**Vertical applicator for flexible spacer, with its inlet and outlet conveyors**

**Who and why**
- We build insulating glass lines. Our window-factory customers still lay foam spacer by hand, which ties up two people and gives uneven corners.
- Our own fitters install and service the machine, so wear parts must be easy to reorder.

**What it must do**
- Lay self-adhesive spacer round rectangular panes, 10 mm inside the edge and within 1 mm of its line.
- Panes: 350 x 180 to 2,500 x 2,500 mm, 2 to 20 mm thick, up to 250 kg per metre of length.
- Spacer: 6 to 20 mm wide, 4.8 to 7.3 mm high, with a release liner on each adhesive side. Reels are 660 mm across and 215 mm wide, weigh 24 kg and fit a 48 mm arbor.
- Two widths stay ready, and changing between them needs no operator.
- Straight runs at 500 mm/s or faster.
- One full-size pane can wait while another is worked.

**What it must fit**
- The line carries glass on its lower edge, 600 mm above the floor, leaning back 6 degrees.
- Floor 11 x 7 m with all doors open; headroom 4.5 m.
- 400 V three-phase, 7 kW; air at 6 bar. The line supplies the drive cabinet and vacuum.
- Indoors, beside a glass washer.
- Mass under 3,500 kg. Largest load on the lorry: 6.5 m long, 2.4 m wide, 3.0 m high.

**Safety**
- Guards to ISO 13857; emergency stops wherever people work.
- An operator reaching the working area stands on something that bears 1,500 N.

**Volume, cost and maker**
- 25 a year.
- Parts and labour under €90,000 each.
- The maker is a steel fabricator with a machine shop. Its long-bed mill cuts 2,440 mm in one clamping. No part may need dedicated tooling above €2,000.

**Design reasoning**

**What the largest and smallest panes ask**

A 2.5 m pane at 250 kg/m weighs 625 kg and puts 6.1 kN on the belts. Its lean sends 6.1 kN x sin 6° = 640 N into the wall. Strip 10 mm inside the edge means a head that reaches from 10 to 2,490 mm above the belt, so the lift runs from 5 to 2,500 mm. The smallest pane leaves a side of 180 - 20 = 160 mm. Any tool that works ahead of a corner must stand closer than that.

**Glass moves sideways, the head moves up**

The head could travel round a still pane. Its column would then have to travel too: 128 kg of tube, a 2.5 m floor track and a wider fence. The conveyors must move the glass anyway, so they do the level edges and the head does the upright ones.

Belts alone would lose the measure: 0.1 % slip over 2,480 mm is 2.5 mm, against 1 mm allowed. So the belts carry the weight, and a carriage with four suction cups behind the wall holds the position. It runs 2,540 mm on two profile rails, driven by rack and pinion.

Each belt drive gives 45 N m on a 31.8 mm pitch radius, or 1,410 N. At a friction of 0.2 the heaviest pane needs 6.1 kN x 0.2 = 1,220 N. The belt beam is 40 x 50 x 5 tube on legs up to 1,330 mm apart: 2.45 N/mm x 1,330² / 8 gives 542 N m, or 62 MPa.

Two inlet conveyors measure 1,630 + 90 + 1,115 = 2,835 mm together, so a full-size pane can wait on them.

**Keeping 48 kg of reels off the lift**

Two reels on the head would add 48 kg to a lift of about 134 kg (an estimate, to be weighed), and would have to turn with it. They stand in a floor magazine instead. A free strip loop would have to take up 2.5 m as the lift moves. An energy chain that rolls with the lift keeps its length, so the strips run along it on side rollers, and it carries leads and hoses too.

Two heads would also keep two widths ready, but would double the dearest unit. One head with two lanes and a sideways selector serves the cost aim.

**A column tied at its top**

The column is 120 x 200 x 8 box. Free at the top, it would bend under the lift's 1,315 N acting 250 mm to one side: 329 N m x (2.915 m)² / 2EI = 0.6 mm, before its foot twists. A braced portal behind the wall holds the top. Left on the main frame, the portal and its tie would make it 3.4 m high on the lorry, so it bolts on and the frame travels at 2.7 m.

**Each axis against its drive**

- Lift: 1,900 N rated against 1,315 N of weight. Each clamped belt end has 14 teeth. A spring-applied rail brake holds 2,200 N if the belt fails.
- Approach: a 16 x 5 ball screw gives 1,430 N. It needs 34 N of pressing and at most 1,315 x sin 6° = 137 N of weight. Its 80 mm of travel covers thin glass with narrow strip and thick glass with wide strip.
- Turn: 110 N m through a 5:1 gear pair, on a crossed roller bearing of 115 x 240 mm. That holds 45 kg at 250 mm off the axis; the head's balance is to be measured.
- Glass travel: 1,090 N at 654 mm/s.
- Feeds: 3 N m on a 40 mm radius pulls 75 N.
- Reels: 35 N m at the 330 mm rim is 106 N.

**Peel, notch, cut and press**

Both liners turn back over 3 mm pins 112 mm before the metering nip and are sucked away. Beyond that, apart from the steel punch and knife and the soft tyre that the strip sinks into, the bare adhesive meets only PTFE or non-stick coats. In the nip a hard roller faces a soft tyre across 2.5 mm, so strip of 4.8 to 7.3 mm sinks in by 2.3 to 4.8 mm.

A square punch notches the strip 125 mm before each of three corners, inside the 160 mm limit, so the strip folds there. The knife cuts 84 mm before the end. Two rollers press the strip on an air slide with twin 12 mm bores: 226 mm² x 0.15 MPa = 34 N.

**Tube, plate and a few milled faces**

At 25 a year castings would need patterns beyond the tooling limit. Frames are sawn S235 tube, with laser-cut plate for brackets and folded sheet for covers. Faces that guide something, such as rail seats, are milled after welding. The 2,880 mm rails exceed the mill's 2,440 mm, so their seats come in lengths, and the mill's second clamping starts at a joint: two of 1,440 mm for the glass carriage, three of 960 mm for the lift. Head plates are milled 6061 aluminium.

Wall panels are 5 mm aluminium. Over 19.7 m² steel would add about 510 kg and bring the machine to 3,460 kg, with only 40 kg of margin left. Rails, servo gearmotors, belts, cylinders, energy chain and push-in wall rollers are catalogue items.

**Leads through a head that turns**

A fixed 96 mm sleeve passes the 100 mm bore of the ring gear. The strips run in a tube on its axis, with leads and hoses round that. They leave by a window into two rotary chains, which roll inside an open drum over 360 degrees of turn.

**Building and servicing it**

Frames are levelled first. Foot beam, portal and suction beam follow, then conveyors, panels and covers. The column goes up with its rails on, then the lift, slide, bearing and head. Fence, chain and magazine follow, then step, console and scrap box. Wear strips unscrew from above once the belt is off, wall rollers push in, and the magazine has a service door and hinged hoods.

**Against the brief**

The model still lacks the changes that this list calls for before release: the wider strip path with its leads refitted, the guides for higher strip, the emergency stop behind the wall, the step fixed inside the gates, the enclosed chain way, and the finer closing of sides, gates and gap.

- Pane size and weight: met for travel and beam strength. A 2.5 m pane stands 305 mm above the wall, so how far 34 N bends 2 mm glass there has to be worked out and tested; beyond the 3 mm that the press rollers are set to follow, it needs higher backing.
- Spacer width: missed. Lanes lie 25 mm apart, so a strip's outer edge is 12.5 mm plus half its width from the centreline. The twist brackets clear 17.7 mm, so strip over 10 mm touches them, and the 40 mm throat stops two strips at about 14 mm each. Strip of 20 mm also leaves its lane with its edge 10 mm from the middle, where the die's mouth opens to only 9 mm. Before release the brackets, twist rollers, throat, tube and mouth must be widened to pass two strips of 20 mm, and the leads fitted round the wider tube.
- Spacer height: met at 4.8 mm, missed above 5.1 mm, where the strip guide's roof lies. Higher strip needs a strip guide of its own, which isn't drawn yet.
- Reels: met, 660 x 215 mm on 48 mm arbors.
- Change of width without an operator: met within those widths for strips of one height; another height needs its guide fitted by hand.
- 500 mm/s: met by the axes that make the straight runs, of which the slowest gives 654 mm/s. The reels, at one turn a second, keep up until the coil is down to 160 mm across. A smaller core needs a faster reel gearbox; its diameter is to be asked of the buyer.
- Within 1 mm: to be tested. The cups grip with about 400 N x 0.5 = 200 N, so heavy panes need gentle acceleration and belts that follow closely. The last 84 mm of strip runs out without feed.
- Waiting pane: met, 2,835 mm.
- Line level and lean: met, 600 mm and 6 degrees.
- Floor: met, 9.67 x 5.91 m with hoods open. Headroom: met, about 4.0 m at the chain's top with the lift up.
- Power: to be measured. The controls must run no more than two belts while the lift moves and three while it stands, and never lift and turn the head at once. That is at most 5.7 kW of motors, which leaves 1.3 kW for losses and the 24 V supply. At a guessed efficiency of 85 % the motors alone draw 5.7 / 0.85 = 6.7 kW. A full-size pane crossing the 1,115 mm conveyor lies on three belts, which may run while the lift stands: 5.7 - 2 (lift) + 1 (belt) + 0.75 (turn) = 5.45 kW. Air at 6 bar: met.
- Beside a washer: not shown. Connector boxes and stop stations are IP65; protection for the motors and bare steel rails has to be specified.
- Mass: met, about 2,950 kg by estimate.
- Lorry: met; the main frame is 5.53 m long, 1.4 m wide and 2.7 m high.
- Guards: met at the front panels, whose slots are 19.6 mm, under the 20 mm step. That asks for 120 mm to moving parts, and the chain, the nearest, passes over 200 mm to their side. Reaching over the 2.2 m fence, also from the step, through the 50 x 100 mesh of sides and gates, through the 130 mm gap under the fence, or past the gates' edges, where the glass runs through a 50 mm gap, is still to be assessed. From the 320 mm step the fence is only 1,880 mm high, so before release the step must be fixed inside the gates, clear of moving parts, and the chain's way over the fence enclosed; sides, gates and gap must be closed more finely wherever moving parts lie too near. All four have to be worked out: the step needs a place that leaves the head and the covers free, the enclosure must leave room for a bow that rises and falls with the lift, the closer skin of sides and gates must suit the gates' hinges, stops and handles, and the gap must still pass leads and hoses. The back of the wall has no fence here; the plant's own must close it, with gates that stop this machine.
- Emergency stops: met at console, magazine, column and fence; missed behind the wall, where fitters reach the suction carriage and a station must be added.
- Step, 1,500 N: met. Ribs stand 186 mm apart under the 4 mm top: 1,500 N x 186 mm / 4 on a strip 200 mm wide is 130 MPa, under the 235 MPa yield of S235.
- Cost: not costed; parts and labour are still to be priced against €90,000. Sawn tube, laser-cut plate, one head and catalogue drives serve it.

design.py (build123d, millimetres) builds the pieces and their assembly, and ends with product, the parts list, where each made piece names the folder of its shop programs. Its other words: bodies: what moves as one, the first standing still; joins: how the copies of a body hold; joints: a tree, each at 0 in the pose drawn; stops: copies that meet at the end of a range; loops: pins that close a linkage; couples: gears, screws, belts and cables; cables: drawn only; order: each copy with the way it comes from, and how far; show: about six seconds of the product at work; stands: false if it is held, hung or bolted down; mounted: what a wall, door or bench holds; carries: the load of its use; yearly: how many are made in a year; spec: the ratings, loads, sizes and flows of such a product; drives: what moves each axis; tools: tool points with their payload; tolerances: datums, sizes and fits that matter, by piece. Part 1 of 8:

FILE: design.py
"""Vertical applicator for flexible spacer in an insulating glass line, with its inlet and outlet conveyors."""

import math
from contextlib import contextmanager
from functools import cache

from build123d import *


UP, DOWN, LEFT, RIGHT, FRONT, BACK = (0, 0, 1), (0, 0, -1), (-1, 0, 0), (1, 0, 0), (0, -1, 0), (0, 1, 0)
LOW, HIGH = (Align.CENTER, Align.CENTER, Align.MIN), (Align.CENTER, Align.CENTER, Align.MAX)

# Metric screws: pitch, tap drill, clearance hole, counterbore (across, deep), cap head, key, nut (flats, height)
PITCH = {3: 0.5, 4: 0.7, 5: 0.8, 6: 1, 8: 1.25, 10: 1.5, 12: 1.75, 16: 2}
CORE = {3: 2.5, 4: 3.3, 5: 4.2, 6: 5, 8: 6.8, 10: 8.5, 12: 10.2, 16: 14}
CLEAR = {3: 3.4, 4: 4.5, 5: 5.5, 6: 6.6, 8: 9, 10: 11, 12: 13.5, 16: 17.5}
SINK = {5: (10, 5.5), 6: (11, 6.5), 8: (15, 8.5), 10: (18, 10.5)}
CAP = {3: 5.5, 4: 7, 5: 8.5, 6: 10, 8: 13, 10: 16, 12: 18}
KEY_FLATS = {3: 2.5, 4: 3, 5: 4, 6: 5, 8: 6, 10: 8, 12: 10}
NUT = {6: (10, 5.2), 8: (13, 6.8), 10: (16, 8.4), 12: (18, 10.8), 16: (24, 14.8)}
WASHER = {6: (6.4, 12, 1.6), 10: (10.5, 20, 2), 12: (13, 37, 3)}  # the M12 is a large one, ISO 7093
CLINCH = {4: (5.4, 7.9, 2), 5: (6.4, 8.7, 2), 6: (8.7, 11, 4)}  # self-clinching nuts: hole, body, its height
RIVET_NUT = (9, 13, 1.5, 14)  # M6: hole, head, its height, body's length
GROMMETS = {14: 10, 20: 15, 25: 19, 40: 32, 50: 43}  # hole: bore
KEYWAY = {12: (4, 1.8), 14: (5, 2.3), 20: (6, 2.8), 32: (10, 3.3)}  # DIN 6885: key's width, depth in the hub
FIT = 0.03  # comes off a shaft that slips into a hub
CHAMFER = 0.8  # leads into a fitted bore
DOWEL, DOWEL_SEAT, DOWEL_DEPTH = (6, 20), 5.97, 10  # ISO 2338: tight in one piece, a slip fit in the other

# The wall's frame has x along the line, v into the wall and w up it, from the line where the glass meets the belt.
LEAN, BELT_HEIGHT = 6, 600
WALL = Pos(0, 0, BELT_HEIGHT) * Rot(-LEAN, 0, 0)

# Wall modules: length, trestles and panel screws from the left end
MODULES = {"Long": (1630, (150, 1480), (90, 815, 1540)),
           "Short": (1115, (150, 965), (90, 1025)),
           "Main": (5460, (450, 1480, 2510, 3540, 4300, 5010), (90, 980, 1860, 2770, 2865, 3730, 4550, 5370))}
MAIN_X, MODULE_GAP = -2900, 90
LINE = (("Long", MAIN_X - 2 * MODULE_GAP - MODULES["Short"][0] - MODULES["Long"][0]),
        ("Short", MAIN_X - MODULE_GAP - MODULES["Short"][0]),
        ("Main", MAIN_X),
        ("Short", MAIN_X + MODULES["Main"][0] + MODULE_GAP))
PANEL_V, PANEL_T, PANEL_FOOT, PANEL_SEAM, PANEL_TOP, SEAM = 8, 5, 80, 1785, 2195, 3
PANEL_PLAY = 1  # the panels' screws may stand off centre in the long rails, and their heads still lie below the face
# Panels: module, left edge in it, width, first roller column, column pitch, how the three rows above the lowest divide that pitch
PANELS = {"Long": ("Long", 0, 1630, 47, 384, (2, 1, 1)), "Short": ("Short", 0, 1115, 40, 345, (2, 1, 1)),
          "Left": ("Main", 0, 2838, 40, 340, (2, 2, 2)), "Right": ("Main", 2842, 2618, 238, 340, (2, 2, 2))}
ROLLER_ROWS = (110, 215, 375, 590, 855, 1230, 1600, 1970)
CLOSE_COLUMN, CLOSE_PITCH = 2740, 62  # the close column that backs the glass beside the head
GLIDE_STRIP, GLIDE_BEVEL = (40, 2.5), (8, 2)  # in the wall's grey, 0.5 behind the rollers' plane; it backs the glass at the laying point
BACKING_BARS = (-60, 50)  # stiffen the panels on both sides of it
ROLLER_SLOT, ROLLER_RIM = (50, 20), (56, 26)
WALL_RAIL, WALL_RAIL_T, RAIL_LEVELS = 40, 5, (160, 1040, 1740, 1830, 2170)
STRIP_LEVELS, STRIP_LAP = (RAIL_LEVELS[0], RAIL_LEVELS[1], RAIL_LEVELS[4]), 40
# Dark covers close the slot under the panels wherever the suction carriage doesn't run: panel, from and to in it
SLOT_COVERS, SLOT_COVER_W, SLOT_COVER_T = {"Long": (0, 1630), "Short": (0, 1115), "Left": (0, 1400), "Right": (1558, 2618)}, (10, 98), 3
SLOT_SCREW_W, SLOT_SCREW_PITCH, PANE_SENSOR_AT = 89, 450, (100, 45)

# Trestles behind the wall
SILL, SILL_Y, SILL_TOP, FEET_Y, PAD = (100, 80, 4), (-120, 900), 180, (-60, 840), (60, 20)
FOOT_REACH, FLOOR_BRACKET, FLOOR_BRACKET_Y, ANCHORS = 135, (80, 4), (-125, -55, 22), (40, -100)  # a conveyor's front feet stand out to its ends
SMALL_TUBE, POST_TUBE, PORTAL_TUBE = (60, 60, 3), (80, 80, 4), (80, 80, 6)
LEG_V, LEG_LENGTH, UPRIGHT_V, UPRIGHT_W = 40, 410, 78, (130, 2190)
POST_V, POST_LENGTH, STUB_W, STRINGER_Y = 440, 2335, (620, 1900), 600
STUB_LENGTH = POST_V - POST_TUBE[1] / 2 - UPRIGHT_V - SMALL_TUBE[1] / 2

# The braced frame that holds the column's top. It is bolted onto four posts, so that the wall's frame fits a lorry
PORTAL_X, PORTAL_W, KNEE_W, KNEE_ANGLE, DIAGONAL_RUN, DIAGONAL_ANGLE = (-390, 640), 2680, 2265, 38, 800, 38
REAR_POST_V = POST_V + POST_TUBE[1] + STUB_LENGTH
TIE_W, TIE_FLANGE, TIE_BOLTS = PORTAL_W + 40, (110, 180, 12), (60, 140)
TERMINAL_BOX, TERMINAL_W = (200, 300, 120), 1100

# Belts: AT10, 32 wide, on pulleys of 20 teeth
PULLEY_D, PULLEY_FLANGE, PULLEY_WIDTH, PULLEY_TEETH, BELT_WIDTH, BELT_T = 62, 68, 38, 20, 32, 4
PULLEY_W, CHEEK_V, CHEEK_T, CHEEK, BEAM_TUBE, BEAM_SHORT = -BELT_T - PULLEY_D / 2, 10, 10, (42, 110), (40, 50, 5), 45
SLIDE_STRIP, SLIDE_STRIP_SCREWS, HEAD_GAP = (500, 30, 10), 300, (115, 190)  # the gap lets the die pass below the glass
# Conveyors: module, drive pulley and idler from its left end
CONVEYORS = {"Long": ("Long", 5, 1625), "Short": ("Short", 5, 1110),
             "Left": ("Main", 5, -MAIN_X - HEAD_GAP[0]), "Right": ("Main", HEAD_GAP[1] - MAIN_X, 5455)}
COVERS = {"Long": ("Long", -37, 1667), "Short": ("Short", -37, 1152), "Left": ("Main", -37, 2400), "Right": ("Main", 3400, 5497)}
COVER_T, COVER_BEND, COVER_SCREWS, RIB_T, RIB_TAB = 2, 3, (-130, -240), 5, 45
COVER = [(-33, 592), (-282, 592), (-300, 572), (-300, 220), (-200, 118), (-160, 118)]
NIP_GUARD, NIP_GUARD_Y, NIP_FINGER = (180, 3), (-80, -36, 5), 44
SENSOR_BLOCK, SENSOR_BLOCK_AT, SENSOR_BLOCK_SCREWS, BLOCK_SENSOR_Z = (50, 30, 60), (60, -55), 32, 22  # one on each side of a joint
GAP_ROLLER, GAP_ROLLERS, GAP_ROLLER_PITCH, GAP_BAR_W = (22, 12), 3, 68, (-36, 4)  # they carry short panes between the belts

# Profile rails, size 25; every second hole is drawn
RAIL_WIDTH, RAIL_HEIGHT, RAIL_PITCH, RAIL_SINK, BLOCK, BLOCK_TOP, BLOCK_HOLES = 23, 22, 120, 9, (84, 48), 40, 35
SEAT, SEAT_SHOULDER, LUG, BUFFER, BUFFER_GAP = (30, 12), 3, (165, 50, 20), (50, 40), 5

# Planetary gear motors of sizes 60 and 80, and a plain servo of size 60: flange, spigot, bolt circle, thread, length of gearbox and of motor, shaft
SMALL_DRIVE, MIDDLE_DRIVE, APPROACH_DRIVE = (60, 40, 52, 5, 55, 95, 14), (80, 60, 70, 6, 85, 140, 20), (60, 50, 70, 5, 8, 131, 14)
SHAFTS, SPIGOT, HUB_D = {14: (5, 30), 20: (4, 36)}, 3, 30  # the gearboxes' shafts: shoulder, and length beyond it
LIFT_FLANGE, LIFT_PILOT, LIFT_BOLTS, LIFT_NECK, LIFT_MOTOR = 120, 80, 90, 130, (110, 320)
LIFT_SHAFT_D, LIFT_HUB_D, LIFT_SINK = 32, 48, (40, 8)  # the lift's pulley hangs on the gearbox's shaft, with its end washer sunk
LIFT_MOUTH = (13, 9.5)  # DIN 332, M12: the plain mouth of the shaft's centre hole, in which the end screw stretches

# X: the suction carriage behind the wall's foot
X_POSE, X_END, X_RAIL, X_RAILS_W, X_BLOCKS = -600, 1270, 2880, (45, 155), 240  # the cup bar stays between the gates
X_BEAM, X_BEAM_W, X_BEAM_LENGTH, X_BEAM_BOLTS = (80, 160, 6), 100, 2950, 90
X_BEAM_V = POST_V - POST_TUBE[1] / 2 - X_BEAM[0]
X_PLATE_V = X_BEAM_V - SEAT[1] - BLOCK_TOP
X_PLATE, X_PLATE_W, X_SHELF_T, X_SHELF_SCREWS, X_SHELF_DOWELS = (320, 210, 15), 15, 12, (48, 80), 64
RACK, RACK_V, RACK_PITCH, RACK_PINION, RACK_SEAT_T = (30, 25), 325, 240, (50, 24), 10
CUP_W, CUP_X, CUP_HEIGHT, CUP_BAR, ARM, ARM_SCREWS = 45, (-145, -90, 90, 145), 22, (350, 40, 20), (120, 20), 70
CUP_TRAVEL = 5  # the cups' lips stand so far before the rollers' plane, until the vacuum closes their bellows
GUIDED, GUIDED_PLATE, GUIDED_RODS, GUIDED_OUT, CUP_STROKE = (112, 48, 63), (110, 44, 12), 78, 4, 25
GUIDED_V, GUIDED_BOLTS = CUP_HEIGHT + CUP_BAR[2] + GUIDED_PLATE[2] + GUIDED_OUT + CUP_STROKE, (GUIDED_RODS, 39)
ARM_W, ARM_LENGTH, MANIFOLD, MANIFOLD_V = CUP_W + (GUIDED[1] + ARM[1]) / 2, X_PLATE_V - X_PLATE[2] - GUIDED_V, (30, 80, 30), 190
CHAIN_D, CHAIN_RADIUS, CHAIN_X, CHAIN_V, CHAIN_W = 48, 100, -135, 143, 227  # energy chain: its fixed end lies at mid travel
TROUGH, TROUGH_SPAN, CHAIN_BRACKET, CHAIN_SCREWS = (70, 40, 3), (-1600, -85), (50, 4), ((-150, 192), (-120, 192))
PANE, PANE_X = (1150, 540, 4), (-3995, -1500)

# Y: column and lift
COLUMN, COLUMN_X, COLUMN_V, COLUMN_W = (120, 200, 8), 250, -990, (-415, 3050)
COLUMN_FACE, FLANGE, FLANGE_BOLTS, FOOT_BEAM, FOOT_BEAM_FRONT = COLUMN_X - COLUMN[0] / 2, (200, 280, 15), (160, 240), (140, 80, 5), -1300
FOOT_BEAM_BOLTS, COLUMN_STOP_W = (90, 24), 700
LIFT_POSE, LIFT_ENDS, LIFT_RAIL, LIFT_RAIL_W, LIFT_RAILS, LIFT_BLOCKS = 900, (5, 2500), 2880, 1260, 140, 240
LIFT_SEAT = LIFT_RAIL / 3  # three seats lie end to end
LIFT_PULLEYS, IDLER_PAD_T, DRIVE_PLATE, DRIVE_RIB, DRIVE_BOLTS, BEACON_W = (-300, 2950), 8, (200, 10), (20, 180, 55), 144, 2900
DRIVE_SLOT, JACK_LUG, JACK_GAP = 27, (75, 40, 20), 10  # the jack screw lifts the drive in its slots to tighten the belt
# The carriage's and the slide's sizes run from the column's back face toward the viewer, and from the head's axis upward.
CARRIAGE, CARRIAGE_X = (420, 320, 20), COLUMN_FACE - SEAT[1] - BLOCK_TOP
CLAMP, CLAMP_AT, CLAMP_SCREWS, CLAMP_ROWS, CLAMP_BOLTS, CLAMP_PLATE_T = (50, 14, 280), 55, (4, 45), (30, 80, 130), (15, 40), 10
BELT_PITCH, BELT_BACK, CLAMP_SQUEEZE = 10, 2, 0.1
CLAMP_GROOVE = (5, 2.5, 30)  # for AT10 teeth: floor, depth, flank; the teeth's own flanks are 25 degrees
BRACKET_T, BRACKET_BOLTS = 4, [(a, side * b) for a, b in ((278, 120), (385, 55)) for side in (-1, 1)]  # the rear bracket reaches from the carriage to the arch
BRACKET_FRONT = [(1100, 170, 40), (1000, 290, 60), (905, 350, 60), (730, 330, 60), (420, 160, 60), (256, 160, 10), (256, -160, 40), (340, -410, 30), (1190, -290, 30)]
BOOM, BOOM_START, ENTRY_POST, ENTRY_ROLLERS = (60, 40, 3), 270, (30, 89), (640, 50)  # the boom stiffens the bracket from behind
TRAY, TRAY_T, TRAY_AT, TRAY_ANGLE = (110, 35, 780), 3, (1160, -285), 8
CARRIAGE_BOX_AT, REGULATOR, REGULATOR_AT = (830, 235), (50, 50, 60), (1010, 125)

# Z: approach slide and ball screw
APPROACH_RANGE, HEAD_V = (-30, 50), -35
APPROACH_RAIL, APPROACH_RAILS, APPROACH_BLOCKS, SLIDE_T, SLIDE_END, SLIDE_NOTCH, PRONG_BOLTS = 320, 140, (100, 220), 20, 262, (33, 110), (122, 148)
SCREW_LIFT, NUT_BRACKET, NUT_BOLTS, NUT_CIRCLE = 21, (58, 90, 15), 68, 38
SUPPORT_AT, SUPPORT, SUPPORT_BOLTS, SCREW_THREAD, COUPLING_AT = 330, (40, 70, 25), 50, 180, 368
MOTOR_BRACKET, MOTOR_BRACKET_BOLTS = (76, 110, 12), 90

# C: the head turns in a crossed roller bearing 115 x 240 x 28. Its frame lies at the laying point, y toward the glass.
TURN_RANGE, BEARING_Y, BEARING_PLATE_T, BEARING_RECESS, RECESS_PLAY = (-270, 90), -787, 20, 3, 0.1
BEARING, BEARING_CIRCLES, BEARING_ROLLERS, BEARING_BOLTS, OUTER_SINK = (115, 240, 28), (139, 217), 178, 12, 8.6
MODULE, RING_TEETH, PINION_TEETH, BACKLASH, GEAR_FACE = 2, 140, 28, 0.15, 20
TURN_CENTRES, RING_HUB, RING_NOSE, HUB_BORE = MODULE * (RING_TEETH + PINION_TEETH) / 2, 24, 12, 100
DISC_Y = BEARING_Y + RING_HUB + GEAR_FACE + RING_NOSE
DISC, DISC_BORE, DRUM_LENGTH, DRUM_T = (396, 15), 116, 145, 2
DISC_WINDOW, DISC_WINDOW_RADIUS, DISC_WINDOWS = 80, 142, (-20, -60, -120, -160, -200)  # they lighten the disc away from the beam
DRUM_WINDOWS, DRUM_WINDOW, DRUM_RIM = 9, 32, 16  # the drum is an open cage: its windows' count and angle, and the rim at each end
# A sleeve that doesn't turn reaches through the hub. The strips run in the tube in its middle, and leads and hoses round that.
# They leave by its window, and run on in two rotary energy chains, which fold back inside the drum and roll on as the head turns.
HUB_SLEEVE, HUB_SLEEVE_Y, HUB_WINDOW, STRIP_TUBE, STRIP_TUBE_Y = (96, 1.5), (-920, -602), (80, 112), (45, 1.5), (-1300, -585)
HUB_FOOT, HUB_FOOT_AT, HUB_BOLTS, HUB_WEB, HUB_RING_T = (170, 84, 10), 65, (50, 64, 110), (80, 4), 2
CABLE_BAR, CABLE_BAR_Z, ROTARY_CHAIN_D, ROTARY_CHAINS_Y = (20, 6, 120), 153, 38, (-685, -635)
BELL, BELL_SOCKET, BELL_THROAT = (70, 45), (45.2, 18), (40, 64)  # leads the strips into their tube
DECK_Z, DECK_T, HEAD_BEAM, HEAD_BEAM_X, HEAD_BEAM_END = -82, 10, (60, 60, 4), 60, -150
DECK_PAD, DECK_PAD_Y, DECK_DOWELS = (80, 320, 19), -320, (-468, -215)
DECK_BOLTS = [(HEAD_BEAM_X, -180), *[(HEAD_BEAM_X + x, y) for x in (-28, 28) for y in (-455, -310)]]
DECK = [(-195, -555, 10), (195, -555, 10), (355, -510, 40), (470, -320, 40), (470, -190, 40), (405, -100, 20), (300, -159, 20), (20, -54, 20), (-46, -54, 6), (-46, -148, 20), (-195, -180, 10)]

# First feed: each shaft drives one lane, and carries the loose roller that backs the other
# In each nip a hard roller faces a soft tyre across 2.5, so that strip of 4.8 to 7.3 sinks 2.3 to 4.8 into it.
ROLLER_D, NIP_CENTRES, TYRE, ROLLER_FLANGE, LANE, FEED_LIP = 80, 86, (63, 87, 21), (2.5, 1.8), 25, 2
FEED_Y, FEED_X, FEED_BELT_CENTRES, FEED_BLOCK = -520, NIP_CENTRES / 2, 90, (370, 60, 20)
FEED_MOTOR_X, FEED_BOLTS = FEED_X + FEED_BELT_CENTRES, [(x, y) for x in (-175, 0, 175) for y in (-20, 20)]
SMALL_BEARING, SMALL_PULLEY, FEED_KEY = (12, 28, 8), (31, 23), (4, 20)
BEARING_SEAT, BEARING_JOURNAL = SMALL_BEARING[1] - 0.02, SMALL_BEARING[0] + 0.01  # N7, k6
FEED_SPACER_Z = DECK_Z + FEED_LIP + 2 * SMALL_BEARING[2]
LEVELS = {"lower": -1, "upper": 1}  # of lanes, reels and hoods

# The strip's slack arc: centre, radius, and the angles of the roller fan, the twist rollers and the light barriers
ARC, ARC_RADIUS, FAN_RADIUS, FAN_ANGLES, FAN_Z = (215, -285), 195, 115, (-85, -60, -35), (-33, 33)
TWISTS, LOOP_SENSORS = ((-2, 0), (23, -45), (48, -90)), ((-47, 160), (-47, 225))
GUIDE_ROLLER, FAN_POST, ROLLER_BLOCK, ROLLER_PAIR = (20, 40, 10), (20, 130), (20, 48, 24), 28
TWIST_SCREWS, TWIST_FEET, TWIST_T = (6, 18), ((-28, -3), (-28, -33)), 3

# The laying tools stand along the strip, which meets the glass at a slant
TOOL_ANGLE, TOOL_Y, TOOL_FACE, TOOL_PLATE_T, TOOL_SPAN, TOOL_TOP, TOOL_BOLTS, TOOL_DOWELS = 20, -12, -42, 12, (35, 305), 80, (70, 150, 280), (50, 255)
KNIFE_AT, PUNCH_AT, SELECTOR_AT, METER_X = (84, 0.5), (125, 5.5), (262, -14), 185
TOOL_SQUARE, TOOL_PLAY, TOOL_LENGTH, KNIFE_BEVEL, PUNCH_RAKE, ROD_OUT = 10, 0.4, 31, 35, 45, 6
CYLINDERS = {"Tool": (40, 68, 28, 25, 30), "Selector": (36, 62, 22, 20, LANE)}  # ISO 21287 and like: side, length, bolts, bore, stroke
DIE_X, DIE_FRONT, DIE_Z, DIE_JAW, DIE_BOLTS, DIE_DOWELS = (62, 143), 34, (-34, 26), (26, -14, -3), ((85, -27), (128, -27)), ((99, -27), (114, -27))
CHANNEL, FLOOR_Z, CHANNEL_MOUTH = (-18, 6), -3, (8, 3)  # the strip lies on the floor, with its glass side at the front wall
DIE_CORNER, SCRAP_PORT, SCRAP_PORT_AT = 0.5, 16, (PUNCH_AT[0], 19.5)
SPACER, SPACER_PLAY = (12, 4.8), 0.3  # the size that the machine is set to
STRIP_GUIDE_X, STRIP_GUIDE, STRIP_GUIDE_BACK, GUIDE_FLOAT, TOOL_GAPS = (45, 141), (3.5, 5, 12), -33.5, 0.3, ((84, 12, 7), (125, 20, 14))
GUIDE_ARM, GUIDE_ARM_X, GUIDE_ARM_SCREWS, GUIDE_PIN = (15, 30), (66, 124), (86, 117), (74.5, 40)
ACTUATOR, ACTUATOR_AT, ACTUATOR_RANGE = (32, 90, 22), (104.5, 55), (-8, 7)  # sets the guide to the strip's width: side, length, bolts
SLIDE_TABLE, TABLE_BODY, TABLE_STROKE, TABLE_BOLTS, TABLE_FEET = (71, 50, 32), 20, 10, (40, 36), (50, 36)
NIP_TABLE_AT, TOOL_NOTCH, NIP_STAND_X = (244, 45), (149, 8), (218, 241, 296, 318)
# The press rollers stand square to the glass, on a slide table whose air is their spring, and which lifts them while the head turns.
NOSE_AT, NOSE_T, PRESS_ROLLERS, PRESS_FLANGE, PRESS_GIVE = (-15, -87), 20, ((0, -29), (-30, -29)), 26, 3
BUSH, BUSH_FLANGE, PRESS_PLAY = (12, 15), (18, 1), 0.2  # each press roller runs on two flanged bushes
SELECTOR_X, SELECTOR_FRONT, SELECTOR_Z, SELECTOR_NOSE, SELECTOR_LANE, SELECTOR_PIN = (226, 312), 22, (-24, 5), (208, -6), 21, (26, 26, 70)
SELECTOR_BEVEL = 22  # on the second lane its nose passes the right belt's pulley
PEEL_X, PEEL_PIN, PEEL_SEAT, PEEL_POCKET = 297, (3, 16), 2.98, (16, -40, 16)
SELECTOR_LID_X, SELECTOR_LID_T, SELECTOR_LID_BOLTS, LINER_PLENUM, PLUNGER_X = 232, 16, ((240, 16.3), (275, 16.3)), 6, 245
EDGE_BRACKET, EDGE_BRACKET_Z, EDGE_BRACKET_BOLTS, EDGE_SENSOR_AT = (66, 30, 45, 3), (46, 76), (45, 58), 28
BOX, BOX_AT, BOX_T, BOX_LIP, BOX_BOLTS = (130, 240, 90), (-115, -320), 2, 18, 190
BOARD, BOARD_HOLES, STANDOFF = (100, 150, 1.6), (88, 138), (4.2, 10)
VALVES, VALVES_AT, VALVE_BOLTS = (60, 175, 55), (150, -290), 120

# The arch is an energy chain that rolls with the lift. It takes leads and hoses over the fence, and the strips on rollers at its side.
ARCH_V, ARCH_RADIUS, ARCH_ENDS_W, ARCH_LINKS, ROLLERS_X = -2380, 220, (1345, 1100), 16, 49
LINK, LINK_CHEEK, LINK_LAP, LINK_PIN, LINK_BOSS, LINK_BAR = (150, 64, 124), 14, 44, 20, 6, (16, 6)  # two links of 75 are drawn as one
LINK_BENDS, LINK_PLAY, CHAIN_END, CHAIN_END_FLOOR, CHAIN_END_SCREWS = (-0.5, 42), 0.3, 110, (58, 8), (24, 64, 84)
CHAIN_SEAT, CHAIN_SEAT_SPAN = (130, 8), (30, 230)  # from the chain's end pin
LEADS_X, LEAD_PITCH, AIR_X, HOSES_X, TRAY_SHIFT = 105, (10.5, 12), 94, 78, 34  # where they lie in the chain, and how much further left in the tray
ARCH_ROLLER, ARCH_GROOVE = (96, 50, 12), (22, 8)
ARCH_POST_AT, ARCH_POST_TOP, ARCH_BRACKET_T, LEAD_IN = (122, -2380), 1750, 10, (-2510, 1955)
ARCH_BOLTS = [(ARCH_POST_AT[1] + y, z) for y in (-60, 60) for z in (1590, 1710)]
SIDE_GUIDE_V, SIDE_GUIDE_W, SIDE_GUIDE_TAB = (-2690, -2645), (1100, 1400, 2140), (-2590, 70)
JUNCTION_BOX, JUNCTION_Z = (130, 150, 70), 1560

# Two straight tubes on a stand lead the scrap hoses from their arcs down to the box
GUIDE_TUBE, GUIDE_TUBE_SPAN, GUIDE_TUBE_GAP, GUIDE_TUBES_AT, GUIDE_HEADING, GUIDE_SLOPE = (25, 1.5), (-60, 1010), 90, (-1215, -1850, 1342), -15, 41
GUIDE_PLATE, GUIDE_POST_TOP, TUBE_BUSH = (110, 120, 5), 1400, (18, 4, 12)
HOSE_HOLES = ((80, 2150), (80, 2040))  # in the middle fence panel
HOSE_ARCS = (((60, -2395, 2100), (90, -2345, 1830)), ((30, -2345, 1990), (40, -2350, 1790)))  # from there to the arch post

# Reel magazine
SPINE_X, SPINE_WALL, SPINE_T, SPINE_BEND, SKID, SKIDS_Y = (-245, 440), 3, 2, 150, (760, 50, 25), (-4030, -2850)
SPINE = [(-2780, 1975), (-4155, 1975), (-4270, 1785), (-4270, 215), (-4165, 25), (-3960, 25)]
SPINE_INSIDE = SPINE_X[1] - SPINE_X[0] - 2 * SPINE_WALL
SERVICE_AT, SERVICE_OPENING, SERVICE_SCREWS = (-3500, 1000), (700, 1400), (740, 700)
SERVICE_LAP, SERVICE_LEDGE, SERVICE_HANDLES = 40, (600, 12, 8), (460, 1100)
STOP_BOX, SPINE_STOP_AT, POST_STOP_Z, STOP_PLATE = (72, 80, 65), (-4150, 1300), 1300, (50, 130, 8)  # emergency stop stations
SPINE_SCREWS_Y, SPINE_SCREWS, HOOD_SCREWS_X, HOOD_SCREWS = -4160, (200, 500, 800), 1140, (40, 300, 560, 820)
SPLIT_Z, SPLIT_GAP, HINGE_AT, HINGE_D, HINGE_REACH, HINGE_LENGTH, HINGE_Z = 986, 22, (-263, -4110), 20, 15, 120, (135, 670)
HINGE_STRIP, HOOD_SWITCH_AT, SWITCH_GAP = (30, 680, 3), (-2875, 80), 2  # each switch looks at its hood's stiffener
HOOD_SEAL, SEAL_GAP = (12, 10), 7  # the shut hood squeezes its foam by 30 %
HOOD_SWING, STAY_AT, STAY_LUG_AT, STAY_LUG, STAY_EYE, STAY_SCREW = 115, (-275, -3710), 100, (82, 30, 40), 16, (10, 40)  # a friction stay holds each hood
HOOD_ANGLE, HOOD_DEPTH, HOOD_T, HOOD_BEND, RIM_STEPS = 20, 580, 2, 130, 5
HOOD_STIFFENER, STIFFENER_RADII, STIFFENER_SETBACK = (30, 6), (145, 10), 4  # a flat frame inside the rim keeps the hood square on its hinges
HOOD = [(1165, 910), (110, 910), (0, 755), (0, 0)]
WINDOW_Z, SIDE_WINDOW, END_WINDOW, WINDOW_LAP, WINDOW_T = (113, 637), (215, 885), (112, 472), 15, 4
LATCH_AT, LATCH_REACH, KEEPER_T = (1105, 200), 40, 3
REEL_Y, REEL_OFFSET, REEL, REEL_X, ARBOR_D, REEL_PAD = -3640, 446, (660, 215), -285, 48, (200, 8)
# A planetary gearbox of size 110 with flange output: flange, its bolt circle, spigot; output flange, its bolt circle, pilot bore, height
REEL_FLANGE, REEL_OUTPUT = (145, 135, 110), (80, 63, 40, 20)
SAG_Y, SAG_ROLLERS, SAG_SENSORS, SAG_T = -3160, ((-100, 130), (100, 130)), ((0, 20), (0, -220)), 15
DUCT_AT, DUCT_LENGTH, DUCT_OPENING = (-1, 1900), 220, (72, 50)
ROLLER_LUG, ROLLER_WINDOW, STRIP_RADIUS = (84, 34, 12), (104, 58), 47  # each strip takes three corners to the duct, each over a roller
STATION_PLATE, STATION_PLATE_AT, STATION, STATIONS = (310, 450, 25), (105, 1510), (80, 150, 50), ((70, 105), (70, -105))

# Fence
FENCE_CENTRE, FENCE_X, FENCE_Y, GATE_POST_Y, INNER_POST_X, FENCE_POST_TOP, FENCE_FOOT = 30, 1630, -2170, -1110, 370, 2230, (150, 8)
FENCE_TUBE, FENCE_Z, FENCE_BOLTS, WIRE, MESH_PITCH, MESH_LAP = (20, 30, 1.5), (130, 2200), (350, 1950), 2.5, (50, 100), 8
FRONT_MESH_PITCH = (22, 100)  # the front panels stand within an arm's reach of the lift, so their slots stay under 20
POST_ROOM = SMALL_TUBE[0] + 2 * RIVET_NUT[2]
FENCE_PANELS = {"Side": GATE_POST_Y - FENCE_Y - POST_ROOM, "Front": FENCE_X - INNER_POST_X - POST_ROOM, "Middle": 2 * INNER_POST_X - POST_ROOM}
FENCE_MIDDLE, MULLION_AT, OUTER_FENCE = sum(FENCE_Z) / 2, 760, ((-4930, -385), -123)
GATE_GAP, GATE_WALL_GAP, GATE_NOTCH, GATE_HINGES_Z, HANDLE, HANDLE_Z = 4, 50, (750, 640), (400, 1900), (16, 160, 70), 1190
SWITCH_ARM, SWITCH_Z, GATE_SWITCH, SIGN = (420, 70, 8), 2175, (50, 200, 40), (340, 240, 1.5)
GATE_STOP, GATE_TONGUE, TONGUE_Z, TONGUE_SLOT = (660, 200), (16, 34, 3), 2192, (36, 7, 28)
GATE_SIGN, SIDE_SIGN, WARNING_SIGNS, TOOL_HOLDER_AT = (620, 1665), (530, 1855), ((630, 1660), (330, 1665)), (240, 1165)
TOOL_HOLDER = [(86, 115, 8), (-93, 115, 8), (-93, 62), (-190, 62, 5), (-40, -88), (-40, -110), (34, -110), (34, -88)]
TOOL_HOLDER_T, TOOL_FOOT, TOOL_SLOT, TOOL_SCREWS, HANGER = 4, (-103, 60), (-22, 8, -15, 75), ((-70, 97), (0, 97), (65, 97)), (165, 105, 6)
GRIP, GRIP_AT, TOOL_TIP, TOOL_TIP_AT = (14, 110, 45), (-48, 22), (40, 55), (-3, 36)
GUARD, GUARD_Z, GUARD_RIM = (280, 550, 3), 600, 16
GATE_SWINGS, OPEN_STOP, OPEN_STOP_Z = {"left": 125, "right": 170}, (50, 195, 8), 1165

# Step, console and scrap box
STEP, STEP_AT, STEP_T, TREAD, TREAD_PITCH = (760, 400, 320), (-470, -2450), 4, (40, 6, 2), 62
STEP_RIB, STEP_RIB_PITCH = 60, 186
CONSOLE_Y, CONSOLE_WIDTH, PEDESTAL_WIDTH, CONSOLE_T, BASE_T, PEDESTAL_BEND, DESK_BEND = -1710, 440, 320, 2, 3, 30, 4
CONSOLE_BASE = [(-1700, 0), (-1700, 35), (-2070, 35), (-2105, 0)]
BASE_RIB_NOTCH = (60, 20)
PEDESTAL_FRONT, PEDESTAL_BACK = [(-1990, 1055), (-1880, 880), (-1880, 35)], [(-1750, 35), (-1750, 930), (-1860, 1055)]
DESK_TOP, DESK_FLOOR = [(-1850, 1057), (-1850, 1230), (-1990, 1230), (-2160, 1125), (-2160, 1095)], [(-2160, 1093), (-2110, 1055), (-1850, 1055)]
DESK_OPENING = [(-1880, 1085), (-1880, 1200), (-1985, 1200), (-2118, 1118), (-2095, 1085)]
HATCH, HATCH_SCREWS = [(-1858, 1063), (-1858, 1222), (-1988, 1222), (-2150, 1121), (-2107, 1063)], ((-1868, 1073), (-1868, 1212), (-1987, 1212), (-2101, 1073))
KEYBOARD, KEYBOARD_Y, BUTTONS = (130, 270, 14), 65, ((65, -125), (135, -175), (135, -125))
SCREEN, SCREEN_AT, SCREEN_TILT, VESA, STAND_T = (480, 330, 50), (-1835, 1400), 27, 100, 4
HOLDER, HOLDER_WIDTH, HOLDER_T = [(-1995, 1085), (-1995, 1058), (-1950, 1058), (-1775, 1370)], 300, 3
SCRAP_BOX, SCRAP_AT, SCRAP_T, SCRAP_BEND, BIN, BIN_AT, LINER_DROP = (580, 350, 950), (-1060, -1525), 1.5, 4, (480, 590, 730), (-1950, -2215), 240
SCRAP_LID, SCRAP_HOLE, STRAINER = (590, 360, 20), 48, (64, 140)

# The low stand beside the column's foot, on which the head's tools are set down: width, depth, height; where its flare starts, and how far it reaches
LOW_STAND, LOW_STAND_AT, LOW_STAND_FLARE, LOW_STAND_T = (180, 140, 590), (625, -1370), (490, 570, 110), 2


# ---------------------------------------------------------------- Features that many pieces share

def sin(angle):
    return math.sin(math.radians(angle))


def cos(angle):
    return math.cos(math.radians(angle))


def tan(angle):
    return math.tan(math.radians(angle))


def at(point, normal=UP, across=None):
    """A place whose z is the normal and whose x lies across it."""
    return Location(Plane(Vector(point), x_dir=across or (BACK if abs(normal[0]) > 0.9 else RIGHT), z_dir=normal))


def grid(a, b, x=0, y=0):
    return [(x + i * a / 2, y + j * b / 2) for i in (-1, 1) for j in (-1, 1)]


def ring(circle, count, start=0, x=0, y=0):
    return [(x + circle / 2 * cos(start + k * 360 / count), y + circle / 2 * sin(start + k * 360 / count)) for k in range(count)]


def row(length, pitch):
    """Even steps, centred on 0, as many as the length takes."""
    count = round(length / pitch)
    return [(k - (count - 1) / 2) * pitch for k in range(count)]


def level(points, z):
    return [(x, y, z) for x, y in points]


def oblong(x0, x1, y0, y1, r=0):
    return [(x0, y0, r), (x1, y0, r), (x1, y1, r), (x0, y1, r)]


def centred(a, b, r=0, x=0, y=0):
    return oblong(x - a / 2, x + a / 2, y - b / 2, y + b / 2, r)


def mirrored(half):
    return half + [(-x, y) for x, y in half[::-1]]


def outline(corners):
    """A face through corners (x, y), each rounded if it has a radius as well."""
    turns = []
    for k, corner in enumerate(corners):
        p, r = Vector(corner[:2]), corner[2] if len(corner) > 2 else 0
        a, b = ((Vector(corners[j % len(corners)][:2]) - p).normalized() for j in (k - 1, k + 1))
        half = a.get_angle(b) / 2
        turns.append((p + a * r / tan(half), p + (a + b).normalized() * (r / sin(half) - r), p + b * r / tan(half)) if r else (p,))
    edges = []
    for turn, following in zip(turns, turns[1:] + turns[:1]):
        edges += [Edge.make_three_point_arc(*turn)] if len(turn) > 1 else []
        edges.append(Edge.make_line(turn[-1], following[0]))
    return Face(Wire(edges))


def prism(corners, height, plane=Plane.XY, mode=Mode.ADD):
    extrude(plane * outline(corners), amount=height, dir=plane.z_dir, mode=mode)


def cut(corners, height, plane=Plane.XY):
    prism(corners, height, plane, Mode.SUBTRACT)


def bent(path, t, r):
    """The corners of a folded sheet's section: one face follows the path, and the metal lies to its left."""
    ways = [(Vector(b) - Vector(a)).normalized() for a, b in zip(path, path[1:])]
    near, far = [], []
    for p, a, b in zip(path, ways[:1] + ways, ways + ways[-1:]):
        turn, q = a.cross(b).Z, Vector(p) + Vector(0, 0, 1).cross(a + b) * t / (1 + a.dot(b))
        radii = (0, 0) if abs(turn) < 1e-9 else (r + t, r) if turn > 0 else (r, r + t)
        near.append((*p, radii[0]))
        far.append((q.X, q.Y, radii[1]))
    return near + far[::-1]


def tube(section, length, plane=Plane.XY, start=0, end=0):
    """Box section along the plane's normal; start and end are the angles of its cuts."""
    w, h, wall = section
    stock = plane.offset(-2 * h)
    prism(centred(w, h, 2 * wall), length + 4 * h, stock)
    cut(centred(w - 2 * wall, h - 2 * wall, wall), length + 4 * h, stock)
    for z, angle, keep in ((0, start, Keep.TOP), (length, end, Keep.BOTTOM)):
        split(bisect_by=Plane(plane.origin + plane.z_dir * z, z_dir=plane.z_dir - plane.y_dir * tan(angle)), keep=keep)


def turned(profile):
    """Revolves (radius, z) about z."""
    revolve(Plane.XZ * outline(profile), Axis.Z)


def disc(d, z0, z1, x=0, y=0, mode=Mode.ADD):
    with Locations((x, y, z0)):
        Cylinder(d / 2, z1 - z0, align=LOW, mode=mode)


def holes(d, points, depth, normal=UP):
    """Holes that go in at the points, against the normal. At a metric size they are tapped right through."""
    with Locations(*[at(p, normal) for p in points]):
        Cylinder(d / 2, depth, align=HIGH, mode=Mode.SUBTRACT)


def tapped(m, points, depth, normal=UP):
    """Blind threads, drilled three pitches deeper."""
    drilled, point = depth + 3 * PITCH[m], CORE[m] / 2 / tan(59)
    holes(m, points, depth, normal)
    holes(CORE[m], points, drilled, normal)
    with Locations(*[at(p, normal) * Pos(0, 0, -drilled) for p in points]):
        Cone(0, CORE[m] / 2, point, align=HIGH, mode=Mode.SUBTRACT)


def counterbored(m, points, depth, normal=UP):
    holes(CLEAR[m], points, depth, normal)
    holes(SINK[m][0], points, SINK[m][1], normal)


def countersunk(m, points, depth, play=0):
    """For ISO 10642 heads. With play, hole and cone are so much wider."""
    d, rim = CLEAR[m] + play, 2.24 * m + play
    holes(d, points, depth)
    with Locations(*points):
        Cone(d / 2, rim / 2, (rim - d) / 2, align=HIGH, mode=Mode.SUBTRACT)


def bored(d, points, depth, normal=UP):
    """A fitted bore with its lead-in."""
    holes(d, points, depth, normal)
    with Locations(*[at(p, normal) for p in points]):
        Cone(d / 2, d / 2 + CHAMFER, CHAMFER, align=HIGH, mode=Mode.SUBTRACT)


def motor_seat(drive, points, depth, normal=UP):
    """A recess for the gearbox's spigot, and a hole that the hub on its shaft passes."""
    bored(drive[1], points, SPIGOT + 0.5, normal)
    holes(HUB_D + 2, points, depth, normal)


def pinned(points, normal=UP, d=DOWEL_SEAT, depth=DOWEL_DEPTH):
    """Blind reamed holes."""
    holes(d, points, depth, normal)
    with Locations(*[at(p, normal) * Pos(0, 0, -depth) for p in points]):
        Cone(0, d / 2, d / 2 / tan(59), align=HIGH, mode=Mode.SUBTRACT)


def both_sides(*sizes):
    return [side * size for size in sizes for side in (-1, 1)]


def keyway(bore, z0, z1):
    width, depth = KEYWAY[bore]
    cut(oblong(0, bore / 2 + depth, -width / 2, width / 2), z1 - z0, Plane.XY.offset(z0))


def socket(flats, top, depth):
    cut(ring(flats / cos(30), 6), depth, Plane.XY.offset(top - depth))


def teeth(count, z0, z1):
    """Cuts the gaps of an involute spur gear, 20 degrees; a tooth points along x."""
    pitch = MODULE * count / 2
    base, root, tip = pitch * cos(20), pitch - 1.25 * MODULE, pitch + 1.1 * MODULE

    def flank(r, side):
        involute = [math.tan(a) - a for a in (math.acos(min(base / r, 1)), math.radians(20))]
        angle = (math.pi * MODULE / 2 + BACKLASH) / (2 * pitch) + involute[0] - involute[1]
        return Vector(r * math.cos(angle), side * r * math.sin(angle), z0)

    left, right = ([flank(r, side) for r in (root, pitch, tip)] for side in (1, -1))
    gap = Face(Wire([Edge.make_three_point_arc(*left), Edge.make_line(left[2], right[2]), Edge.make_three_point_arc(*right[::-1]), Edge.make_line(right[0], left[0])]))
    extrude([gap.rotate(Axis.Z, (k + 0.5) * 360 / count) for k in range(count)], amount=z1 - z0, dir=UP, mode=Mode.SUBTRACT)


def sill_level(v):
    """Where a leaning member at v meets the sills' top."""
    return (SILL_TOP - BELT_HEIGHT + v * sin(LEAN)) / cos(LEAN)


def motor_bolts(drive, x=0, y=0):
    return ring(drive[2], 4, 45, x, y)


def block_bolts(centres):
    return [p for x, y in centres for p in grid(BLOCK_HOLES, BLOCK_HOLES, x, y)]


# ---------------------------------------------------------------- Wall frames

def sawn(section, length, plane=Plane.XY, start=0, end=0):
    with BuildPart() as member:
        tube(section, length, plane, start, end)
    return member.part


def plain(corners, t):
    with BuildPart() as plate:
        prism(corners, t)
    return plate.part


def folded(path, t, r, width):
    with BuildPart() as sheet:
        prism(bent(path, t, r), width)
    return sheet.part


def floor_beam(section, front, feet):
    with BuildPart() as beam:
        tube(section, SILL_Y[1] - front, Plane.XZ.offset(-SILL_Y[1]))
        holes(CLEAR[16], [(0, y, -section[1] / 2) for y in feet], section[2], DOWN)
    return beam.part


def make_sill():
    return floor_beam(SILL, SILL_Y[0], FEET_Y)


def make_foot_pad():
    with BuildPart() as pad:
        prism(centred(PAD[0], PAD[0], 6), PAD[1])
        holes(16, [(0, 0, PAD[1])], PAD[1])
    return pad.part


def make_foot_arm():
    """It lies under a sill, and carries a foot at the conveyor's end."""
    with BuildPart() as arm:
        prism(oblong(-SILL[0] / 2 + 8, FOOT_REACH + PAD[0] / 2 - 5, -PAD[0] / 2, PAD[0] / 2, 6), PAD[1])
        holes(16, [(FOOT_REACH, 0, PAD[1])], PAD[1])
    return arm.part


FOOT_HEIGHT = 35
FLOOR_BRACKET_PATH = [(FLOOR_BRACKET_Y[0], 0), (FLOOR_BRACKET_Y[1], 0), (FLOOR_BRACKET_Y[1], FOOT_HEIGHT), (FLOOR_BRACKET_Y[2], FOOT_HEIGHT)]


def make_floor_bracket():
    """It is anchored to the floor, and a nut clamps it on a levelling foot."""
    width, t = FLOOR_BRACKET
    with BuildPart() as bracket:
        prism(bent(FLOOR_BRACKET_PATH, t, t), width, Plane.YZ.offset(-width / 2))
        holes(CLEAR[12], [(x, ANCHORS[1], t) for x in both_sides(ANCHORS[0] / 2)], t)
        holes(CLEAR[16], [(0, 0, FOOT_HEIGHT + t)], t)
    return bracket.part


def make_leg():
    return sawn(SMALL_TUBE, LEG_LENGTH, start=LEAN)


def make_post():
    return sawn(POST_TUBE, POST_LENGTH, start=LEAN)


def beam_bolt_holes():
    """The screws of the suction beam pass the back wall with their heads, and bear on the front wall."""
    for d, side in ((CLEAR[10], FRONT), (SINK[10][0], BACK)):
        holes(d, [(0, side[1] * POST_TUBE[1] / 2, X_BEAM_W + w - sill_level(POST_V)) for w in both_sides(X_BEAM_BOLTS / 2)], PORTAL_TUBE[2], side)


def make_beam_post():
    with BuildPart() as post:
        tube(PORTAL_TUBE, POST_LENGTH, start=LEAN)
        beam_bolt_holes()
    return post.part


def make_stub():
    return sawn(SMALL_TUBE, STUB_LENGTH)


def make_upright():
    return sawn(SMALL_TUBE, UPRIGHT_W[1] - UPRIGHT_W[0])


def wall_rail(module):
    length, _, screws = MODULES[module]
    with BuildPart() as rail:
        tube((WALL_RAIL, WALL_RAIL, WALL_RAIL_T), length, Plane.YZ)
        holes(5, [(x, -WALL_RAIL / 2, 0) for x in screws], WALL_RAIL_T, FRONT)
        holes(5, [(x, WALL_RAIL / 2, 0) for x in (STRIP_LAP / 2, length - STRIP_LAP / 2)], WALL_RAIL_T, BACK)
    return rail.part


def make_long_wall_rail():
    return wall_rail("Long")


def make_short_wall_rail():
    return wall_rail("Short")


def make_main_wall_rail():
    return wall_rail("Main")


def make_long_stringer():
    return sawn(SMALL_TUBE, MODULES["Long"][0], Plane.YZ)


def make_short_stringer():
    return sawn(SMALL_TUBE, MODULES["Short"][0], Plane.YZ)


def make_main_stringer():
    """The screws of the column's foot beam pass the top wall with their heads, and bear on the bottom wall."""
    with BuildPart() as stringer:
        tube(SMALL_TUBE, MODULES["Main"][0], Plane.YZ)
        for d, side in ((CLEAR[8], DOWN), (SINK[8][0], UP)):
            holes(d, level(grid(*FOOT_BEAM_BOLTS, COLUMN_X - MAIN_X), side[2] * SMALL_TUBE[1] / 2), SMALL_TUBE[2], side)
    return stringer.part


def backing_bar(k):
    """From one wall rail to the next."""
    return sawn((WALL_RAIL, WALL_RAIL, WALL_RAIL_T), RAIL_LEVELS[k + 1] - RAIL_LEVELS[k] - WALL_RAIL)


def make_lower_backing_bar():
    return backing_bar(0)


def make_middle_backing_bar():
    return backing_bar(1)


def make_upper_backing_bar():
    return backing_bar(3)


def make_lifting_eye():
    with BuildPart() as eye:
        prism([(-25, 0), (25, 0), (15, 25), (-15, 25)], 10)
        disc(64, 0, 10, 0, 48)
        holes(34, [(0, 48, 10)], 10)
    return eye.part


STRIP_SCREWS = [(side * (MODULE_GAP + STRIP_LAP) / 2, w) for side in (-1, 1) for w in STRIP_LEVELS]


def make_gap_strip():
    half = MODULE_GAP / 2 + STRIP_LAP
    with BuildPart() as strip:
        prism(oblong(-half, half, PANEL_FOOT, PANEL_TOP, 3), 2)
        holes(CLEAR[5], level(STRIP_SCREWS, 2), 2)
    return strip.part


# ---------------------------------------------------------------- Wall panels

def panel_span(upper):
    return (PANEL_SEAM + SEAM, PANEL_TOP) if upper else (PANEL_FOOT, PANEL_SEAM)


def panel_rollers(kind, upper):
    _, _, width, first, pitch, low_rows = PANELS[kind]
    spots, start, last = [], 110 if kind == "Right" else 35, CLOSE_COLUMN - 70 if kind == "Left" else width - 35
    for w, share in zip(ROLLER_ROWS, (4, *low_rows, 1, 1, 1, 1)):
        spots += [(x, w) for k in range(-4, 40) if start <= (x := first + k * pitch / share) <= last]
    if kind == "Left":
        spots += [(CLOSE_COLUMN, w) for w in range(ROLLER_ROWS[0], PANEL_TOP, CLOSE_PITCH) if all(abs(w - rail) > 32 for rail in RAIL_LEVELS)]
    low, high = panel_span(upper)
    return [(x, w) for x, w in spots if low + 20 < w < high - 20]


def panel_screws(kind, upper):
    module, left, width = PANELS[kind][:3]
    low, high = panel_span(upper)
    return [(x - left, w) for x in MODULES[module][2] for w in RAIL_LEVELS if 0 < x - left < width and low < w < high]


def slot_screws(kind):
    start, end = SLOT_COVERS[kind]
    return [((start + end) / 2 + x, SLOT_SCREW_W) for x in row(end - start + SLOT_SCREW_PITCH / 2, SLOT_SCREW_PITCH)]


def pane_sensors(kind):
    start, end = SLOT_COVERS[kind]
    return [(x, PANE_SENSOR_AT[1]) for x in (start + PANE_SENSOR_AT[0], end - PANE_SENSOR_AT[0])]


def wall_panel(kind, upper):
    with BuildPart() as panel:
        with BuildSketch():
            add(outline(oblong(0, PANELS[kind][2], *panel_span(upper))))
            with Locations(*panel_rollers(kind, upper)):
                SlotOverall(*ROLLER_SLOT, mode=Mode.SUBTRACT)
        extrude(amount=PANEL_T)
        countersunk(5, level(panel_screws(kind, upper), PANEL_T), PANEL_T, PANEL_PLAY)
        if not upper:
            countersunk(5, level(slot_screws(kind), PANEL_T), PANEL_T)
    return panel.part


def make_long_lower_panel():
    return wall_panel("Long", False)


def make_long_upper_panel():
    return wall_panel("Long", True)


def make_short_lower_panel():
    return wall_panel("Short", False)


def make_short_upper_panel():
    return wall_panel("Short", True)


def make_left_lower_panel():
    return wall_panel("Left", False)


def make_left_upper_panel():
    return wall_panel("Left", True)


def make_right_lower_panel():
    return wall_panel("Right", False)


def make_right_upper_panel():
    return wall_panel("Right", True)


def slot_cover(kind):
    with BuildPart() as sheet:
        prism(oblong(*SLOT_COVERS[kind], *SLOT_COVER_W, 3), SLOT_COVER_T)
        holes(5, level(slot_screws(kind), SLOT_COVER_T), SLOT_COVER_T)
        holes(12, level(pane_sensors(kind), SLOT_COVER_T), SLOT_COVER_T)
    return sheet.part

def make_long_slot_cover():
    return slot_cover("Long")


def make_short_slot_cover():
    return slot_cover("Short")


def make_left_slot_cover():
    return slot_cover("Left")


def make_right_slot_cover():
    return slot_cover("Right")


# ---------------------------------------------------------------- Conveyors and their covers

def conveyor_span(kind):
    return CONVEYORS[kind][2] - CONVEYORS[kind][1]


def slide_strips(kind):
    """Their middles along the beam; the gaps let them grow with heat."""
    length = conveyor_span(kind) - 2 * BEAM_SHORT
    return [length / 2 + x for x in row(length, length // (length // SLIDE_STRIP[0]))]


def slide_screws(kind):
    return [(x + side * SLIDE_STRIP_SCREWS / 2, 0) for x in slide_strips(kind) for side in (-1, 1)]


def conveyor_beam(kind):
    with BuildPart() as beam:
        tube(BEAM_TUBE, conveyor_span(kind) - 2 * BEAM_SHORT, Plane.YZ)
        holes(5, level(slide_screws(kind), BEAM_TUBE[1] / 2), BEAM_TUBE[2])
    return beam.part


def make_long_belt_beam():
    return conveyor_beam("Long")


def make_short_belt_beam():
    return conveyor_beam("Short")


def make_left_belt_beam():
    return conveyor_beam("Left")


def make_right_belt_beam():
    return conveyor_beam("Right")


def make_drive_cheek():
    with BuildPart() as cheek:
        prism(oblong(-CHEEK[0], CHEEK[1], -CHEEK[0], CHEEK[0], 6), CHEEK_T)
        motor_seat(MIDDLE_DRIVE, [(0, 0, 0)], CHEEK_T, DOWN)
        countersunk(6, level(motor_bolts(MIDDLE_DRIVE), CHEEK_T), CHEEK_T)
    return cheek.part


def make_idler_cheek():
    """The idler's axle slides in the slot to tighten the belt."""
    with BuildPart() as cheek:
        with BuildSketch():
            add(outline(oblong(-CHEEK[1], CHEEK[0], -CHEEK[0], CHEEK[0], 6)))
            SlotOverall(30, 12.5, mode=Mode.SUBTRACT)
        extrude(amount=CHEEK_T)
    return cheek.part


GAP_BAR_X = (CHEEK[0] - HEAD_GAP[0], HEAD_GAP[1] - CHEEK[0])
GAP_SPOTS = [(sum(GAP_BAR_X) / 2 + x, -GAP_ROLLER[0] / 2) for x in row(GAP_ROLLERS * GAP_ROLLER_PITCH, GAP_ROLLER_PITCH)]


def make_gap_bar():
    """It joins the cheeks of the two belts beside the head."""
    with BuildPart() as bar:
        prism(oblong(*GAP_BAR_X, *GAP_BAR_W), CHEEK_T)
        holes(8, level(GAP_SPOTS, CHEEK_T), CHEEK_T)
    return bar.part


RIB_TOP, RIB_SCREW_X = COVER[0][1] - COVER_T, RIB_TAB - 15
RIB = [(RIB_TAB, RIB_TOP), (0, RIB_TOP), (0, 125)]


def make_cover_rib():
    with BuildPart() as rib:
        prism(bent(RIB, RIB_T, RIB_T), 300, Plane.XZ)
        prism([(-80, 600), (-275, 600), (-275, 560), (-297, 540), (-297, 223), (-200, 125), (-40, 125), (-40, 220), (-80, 260)], RIB_TAB, Plane.YZ, Mode.INTERSECT)
        cut(oblong(-250, -125, 260, 520, 20), RIB_T, Plane.YZ)
        holes(5, [(RIB_SCREW_X, y, RIB_TOP) for y in COVER_SCREWS], RIB_T)
    return rib.part


def cover_ribs(kind):
    module, left, right = COVERS[kind]
    return [x + SILL[0] / 2 for x in MODULES[module][1] if left < x < right]


def cover_screws(kind):
    return [(x + RIB_SCREW_X - COVERS[kind][1], y, COVER[0][1]) for x in cover_ribs(kind) for y in COVER_SCREWS]


def guard_nuts(kind):
    """At those ends of a cover that lie at the end of its module."""
    module, left, right = COVERS[kind]
    reaches = [x - MODULE_GAP / 2 for x, _ in NIP_GUARD_SPOTS if x > 0]
    return [(x - left, SENSOR_BLOCK_AT[1], COVER[0][1]) for reach in reaches for x in (reach, MODULES[module][0] - reach) if left < x < right]


def cover(kind):
    with BuildPart() as sheet:
        prism(bent(COVER, COVER_T, COVER_BEND), COVERS[kind][2] - COVERS[kind][1], Plane.YZ)
        holes(CLEAR[5], cover_screws(kind), COVER_T)
        holes(RIVET_NUT[0], guard_nuts(kind), COVER_T)
    return sheet.part


def make_long_cover():
    return cover("Long")


def make_short_cover():
    return cover("Short")


def make_left_cover():
    return cover("Left")


def make_right_cover():
    return cover("Right")


def make_cover_end():
    """It shuts the pulley in at each end of the line."""
    back, low = NIP_GUARD_Y[2], COVER[-1]
    return plain([(back, COVER[0][1], 3), *[(*p, COVER_BEND + COVER_T) for p in COVER[1:-1]], low, (low[0], SILL_TOP + 10), (back, SILL_TOP + 10, 3)], COVER_T)


NIP_GUARD_Z = COVER[0][1] + RIVET_NUT[2]
BLOCK_SCREW_SPOTS = [(x, 0) for x in both_sides(SENSOR_BLOCK_SCREWS / 2)]
NIP_GUARD_SPOTS = [(middle + x, SENSOR_BLOCK_AT[1]) for middle in both_sides(SENSOR_BLOCK_AT[0]) for x, _ in BLOCK_SCREW_SPOTS]
BLOCK_SENSOR = (0, -SENSOR_BLOCK[1] / 2, BLOCK_SENSOR_Z)


def make_nip_guard():
    """Its finger lies between the belts of two modules, under the glass and 4 from each belt."""
    (width, t), (front, edge, back) = NIP_GUARD, NIP_GUARD_Y
    half = [(width / 2, front, 3), (width / 2, edge, 3), (NIP_FINGER / 2, edge, 3), (NIP_FINGER / 2, back, 3)]
    with BuildPart() as guard:
        prism(half + [(-x, y, r) for x, y, r in half[::-1]], t)
        holes(CLEAR[6], level(NIP_GUARD_SPOTS, t), t)
    return guard.part


def make_sensor_block():
    """It stands before a pulley's nip; its sensor sees a pane cross the joint."""
    with BuildPart() as block:
        Box(*SENSOR_BLOCK, align=LOW)
        holes(CLEAR[6], level(BLOCK_SCREW_SPOTS, SENSOR_BLOCK[2]), SENSOR_BLOCK[2])
        holes(12, [BLOCK_SENSOR], SENSOR_BLOCK[1], FRONT)
    return block.part


# ---------------------------------------------------------------- X: suction carriage

def rail_seat(length):
    """Carries a size 25 profile rail. The face and the shoulder of both seats of a pair are milled in one set-up, after welding."""
    with BuildPart() as seat:
        Box(length, SEAT[0], SEAT[1] + SEAT_SHOULDER, align=LOW)
        cut(oblong(-length / 2, length / 2, -SEAT[0] / 2, RAIL_WIDTH / 2), SEAT_SHOULDER, Plane.XY.offset(SEAT[1]))
        holes(6, [(x, 0, SEAT[1]) for x in row(length, RAIL_PITCH)], SEAT[1])
    return seat.part


X_SEAT = X_RAIL / 2  # two seats lie end to end, for the long-bed mill cuts 2440 at a time


def make_suction_rail_seat():
    return rail_seat(X_SEAT)


def make_rack_seat():
    """It is milled together with the rails' seats."""
    with BuildPart() as seat:
        Box(X_SEAT, RACK[0], RACK_SEAT_T, align=LOW)
        holes(6, [(x, 0, RACK_SEAT_T) for x in row(X_SEAT, RACK_PITCH)], RACK_SEAT_T)
    return seat.part


BEAM_POSTS = [MAIN_X + x for x in MODULES["Main"][1] if abs(MAIN_X + x) < X_BEAM_LENGTH / 2]
BEAM_SPOTS = [(x, X_BEAM[0] / 2, w) for x in BEAM_POSTS for w in both_sides(X_BEAM_BOLTS / 2)]


def make_suction_beam():
    with BuildPart() as beam:
        tube(X_BEAM, X_BEAM_LENGTH, Plane.YZ.offset(-X_BEAM_LENGTH / 2))
        holes(10, BEAM_SPOTS, X_BEAM[2], BACK)
    return beam.part


def make_buffer_lug():
    with BuildPart() as lug:
        prism(oblong(-BUFFER[0] / 2, LUG[0] - BUFFER[0] / 2, -LUG[1] / 2, LUG[1] / 2, 3), LUG[2])
        holes(10, [(0, 0, LUG[2])], LUG[2])
    return lug.part


X_BLOCK_SPOTS = [(side * X_BLOCKS / 2, w) for w in X_RAILS_W for side in (-1, 1)]
X_PLATE_TOP, X_MOTOR_V = X_PLATE_W + X_PLATE[1], RACK_V - RACK_PINION[0] / 2
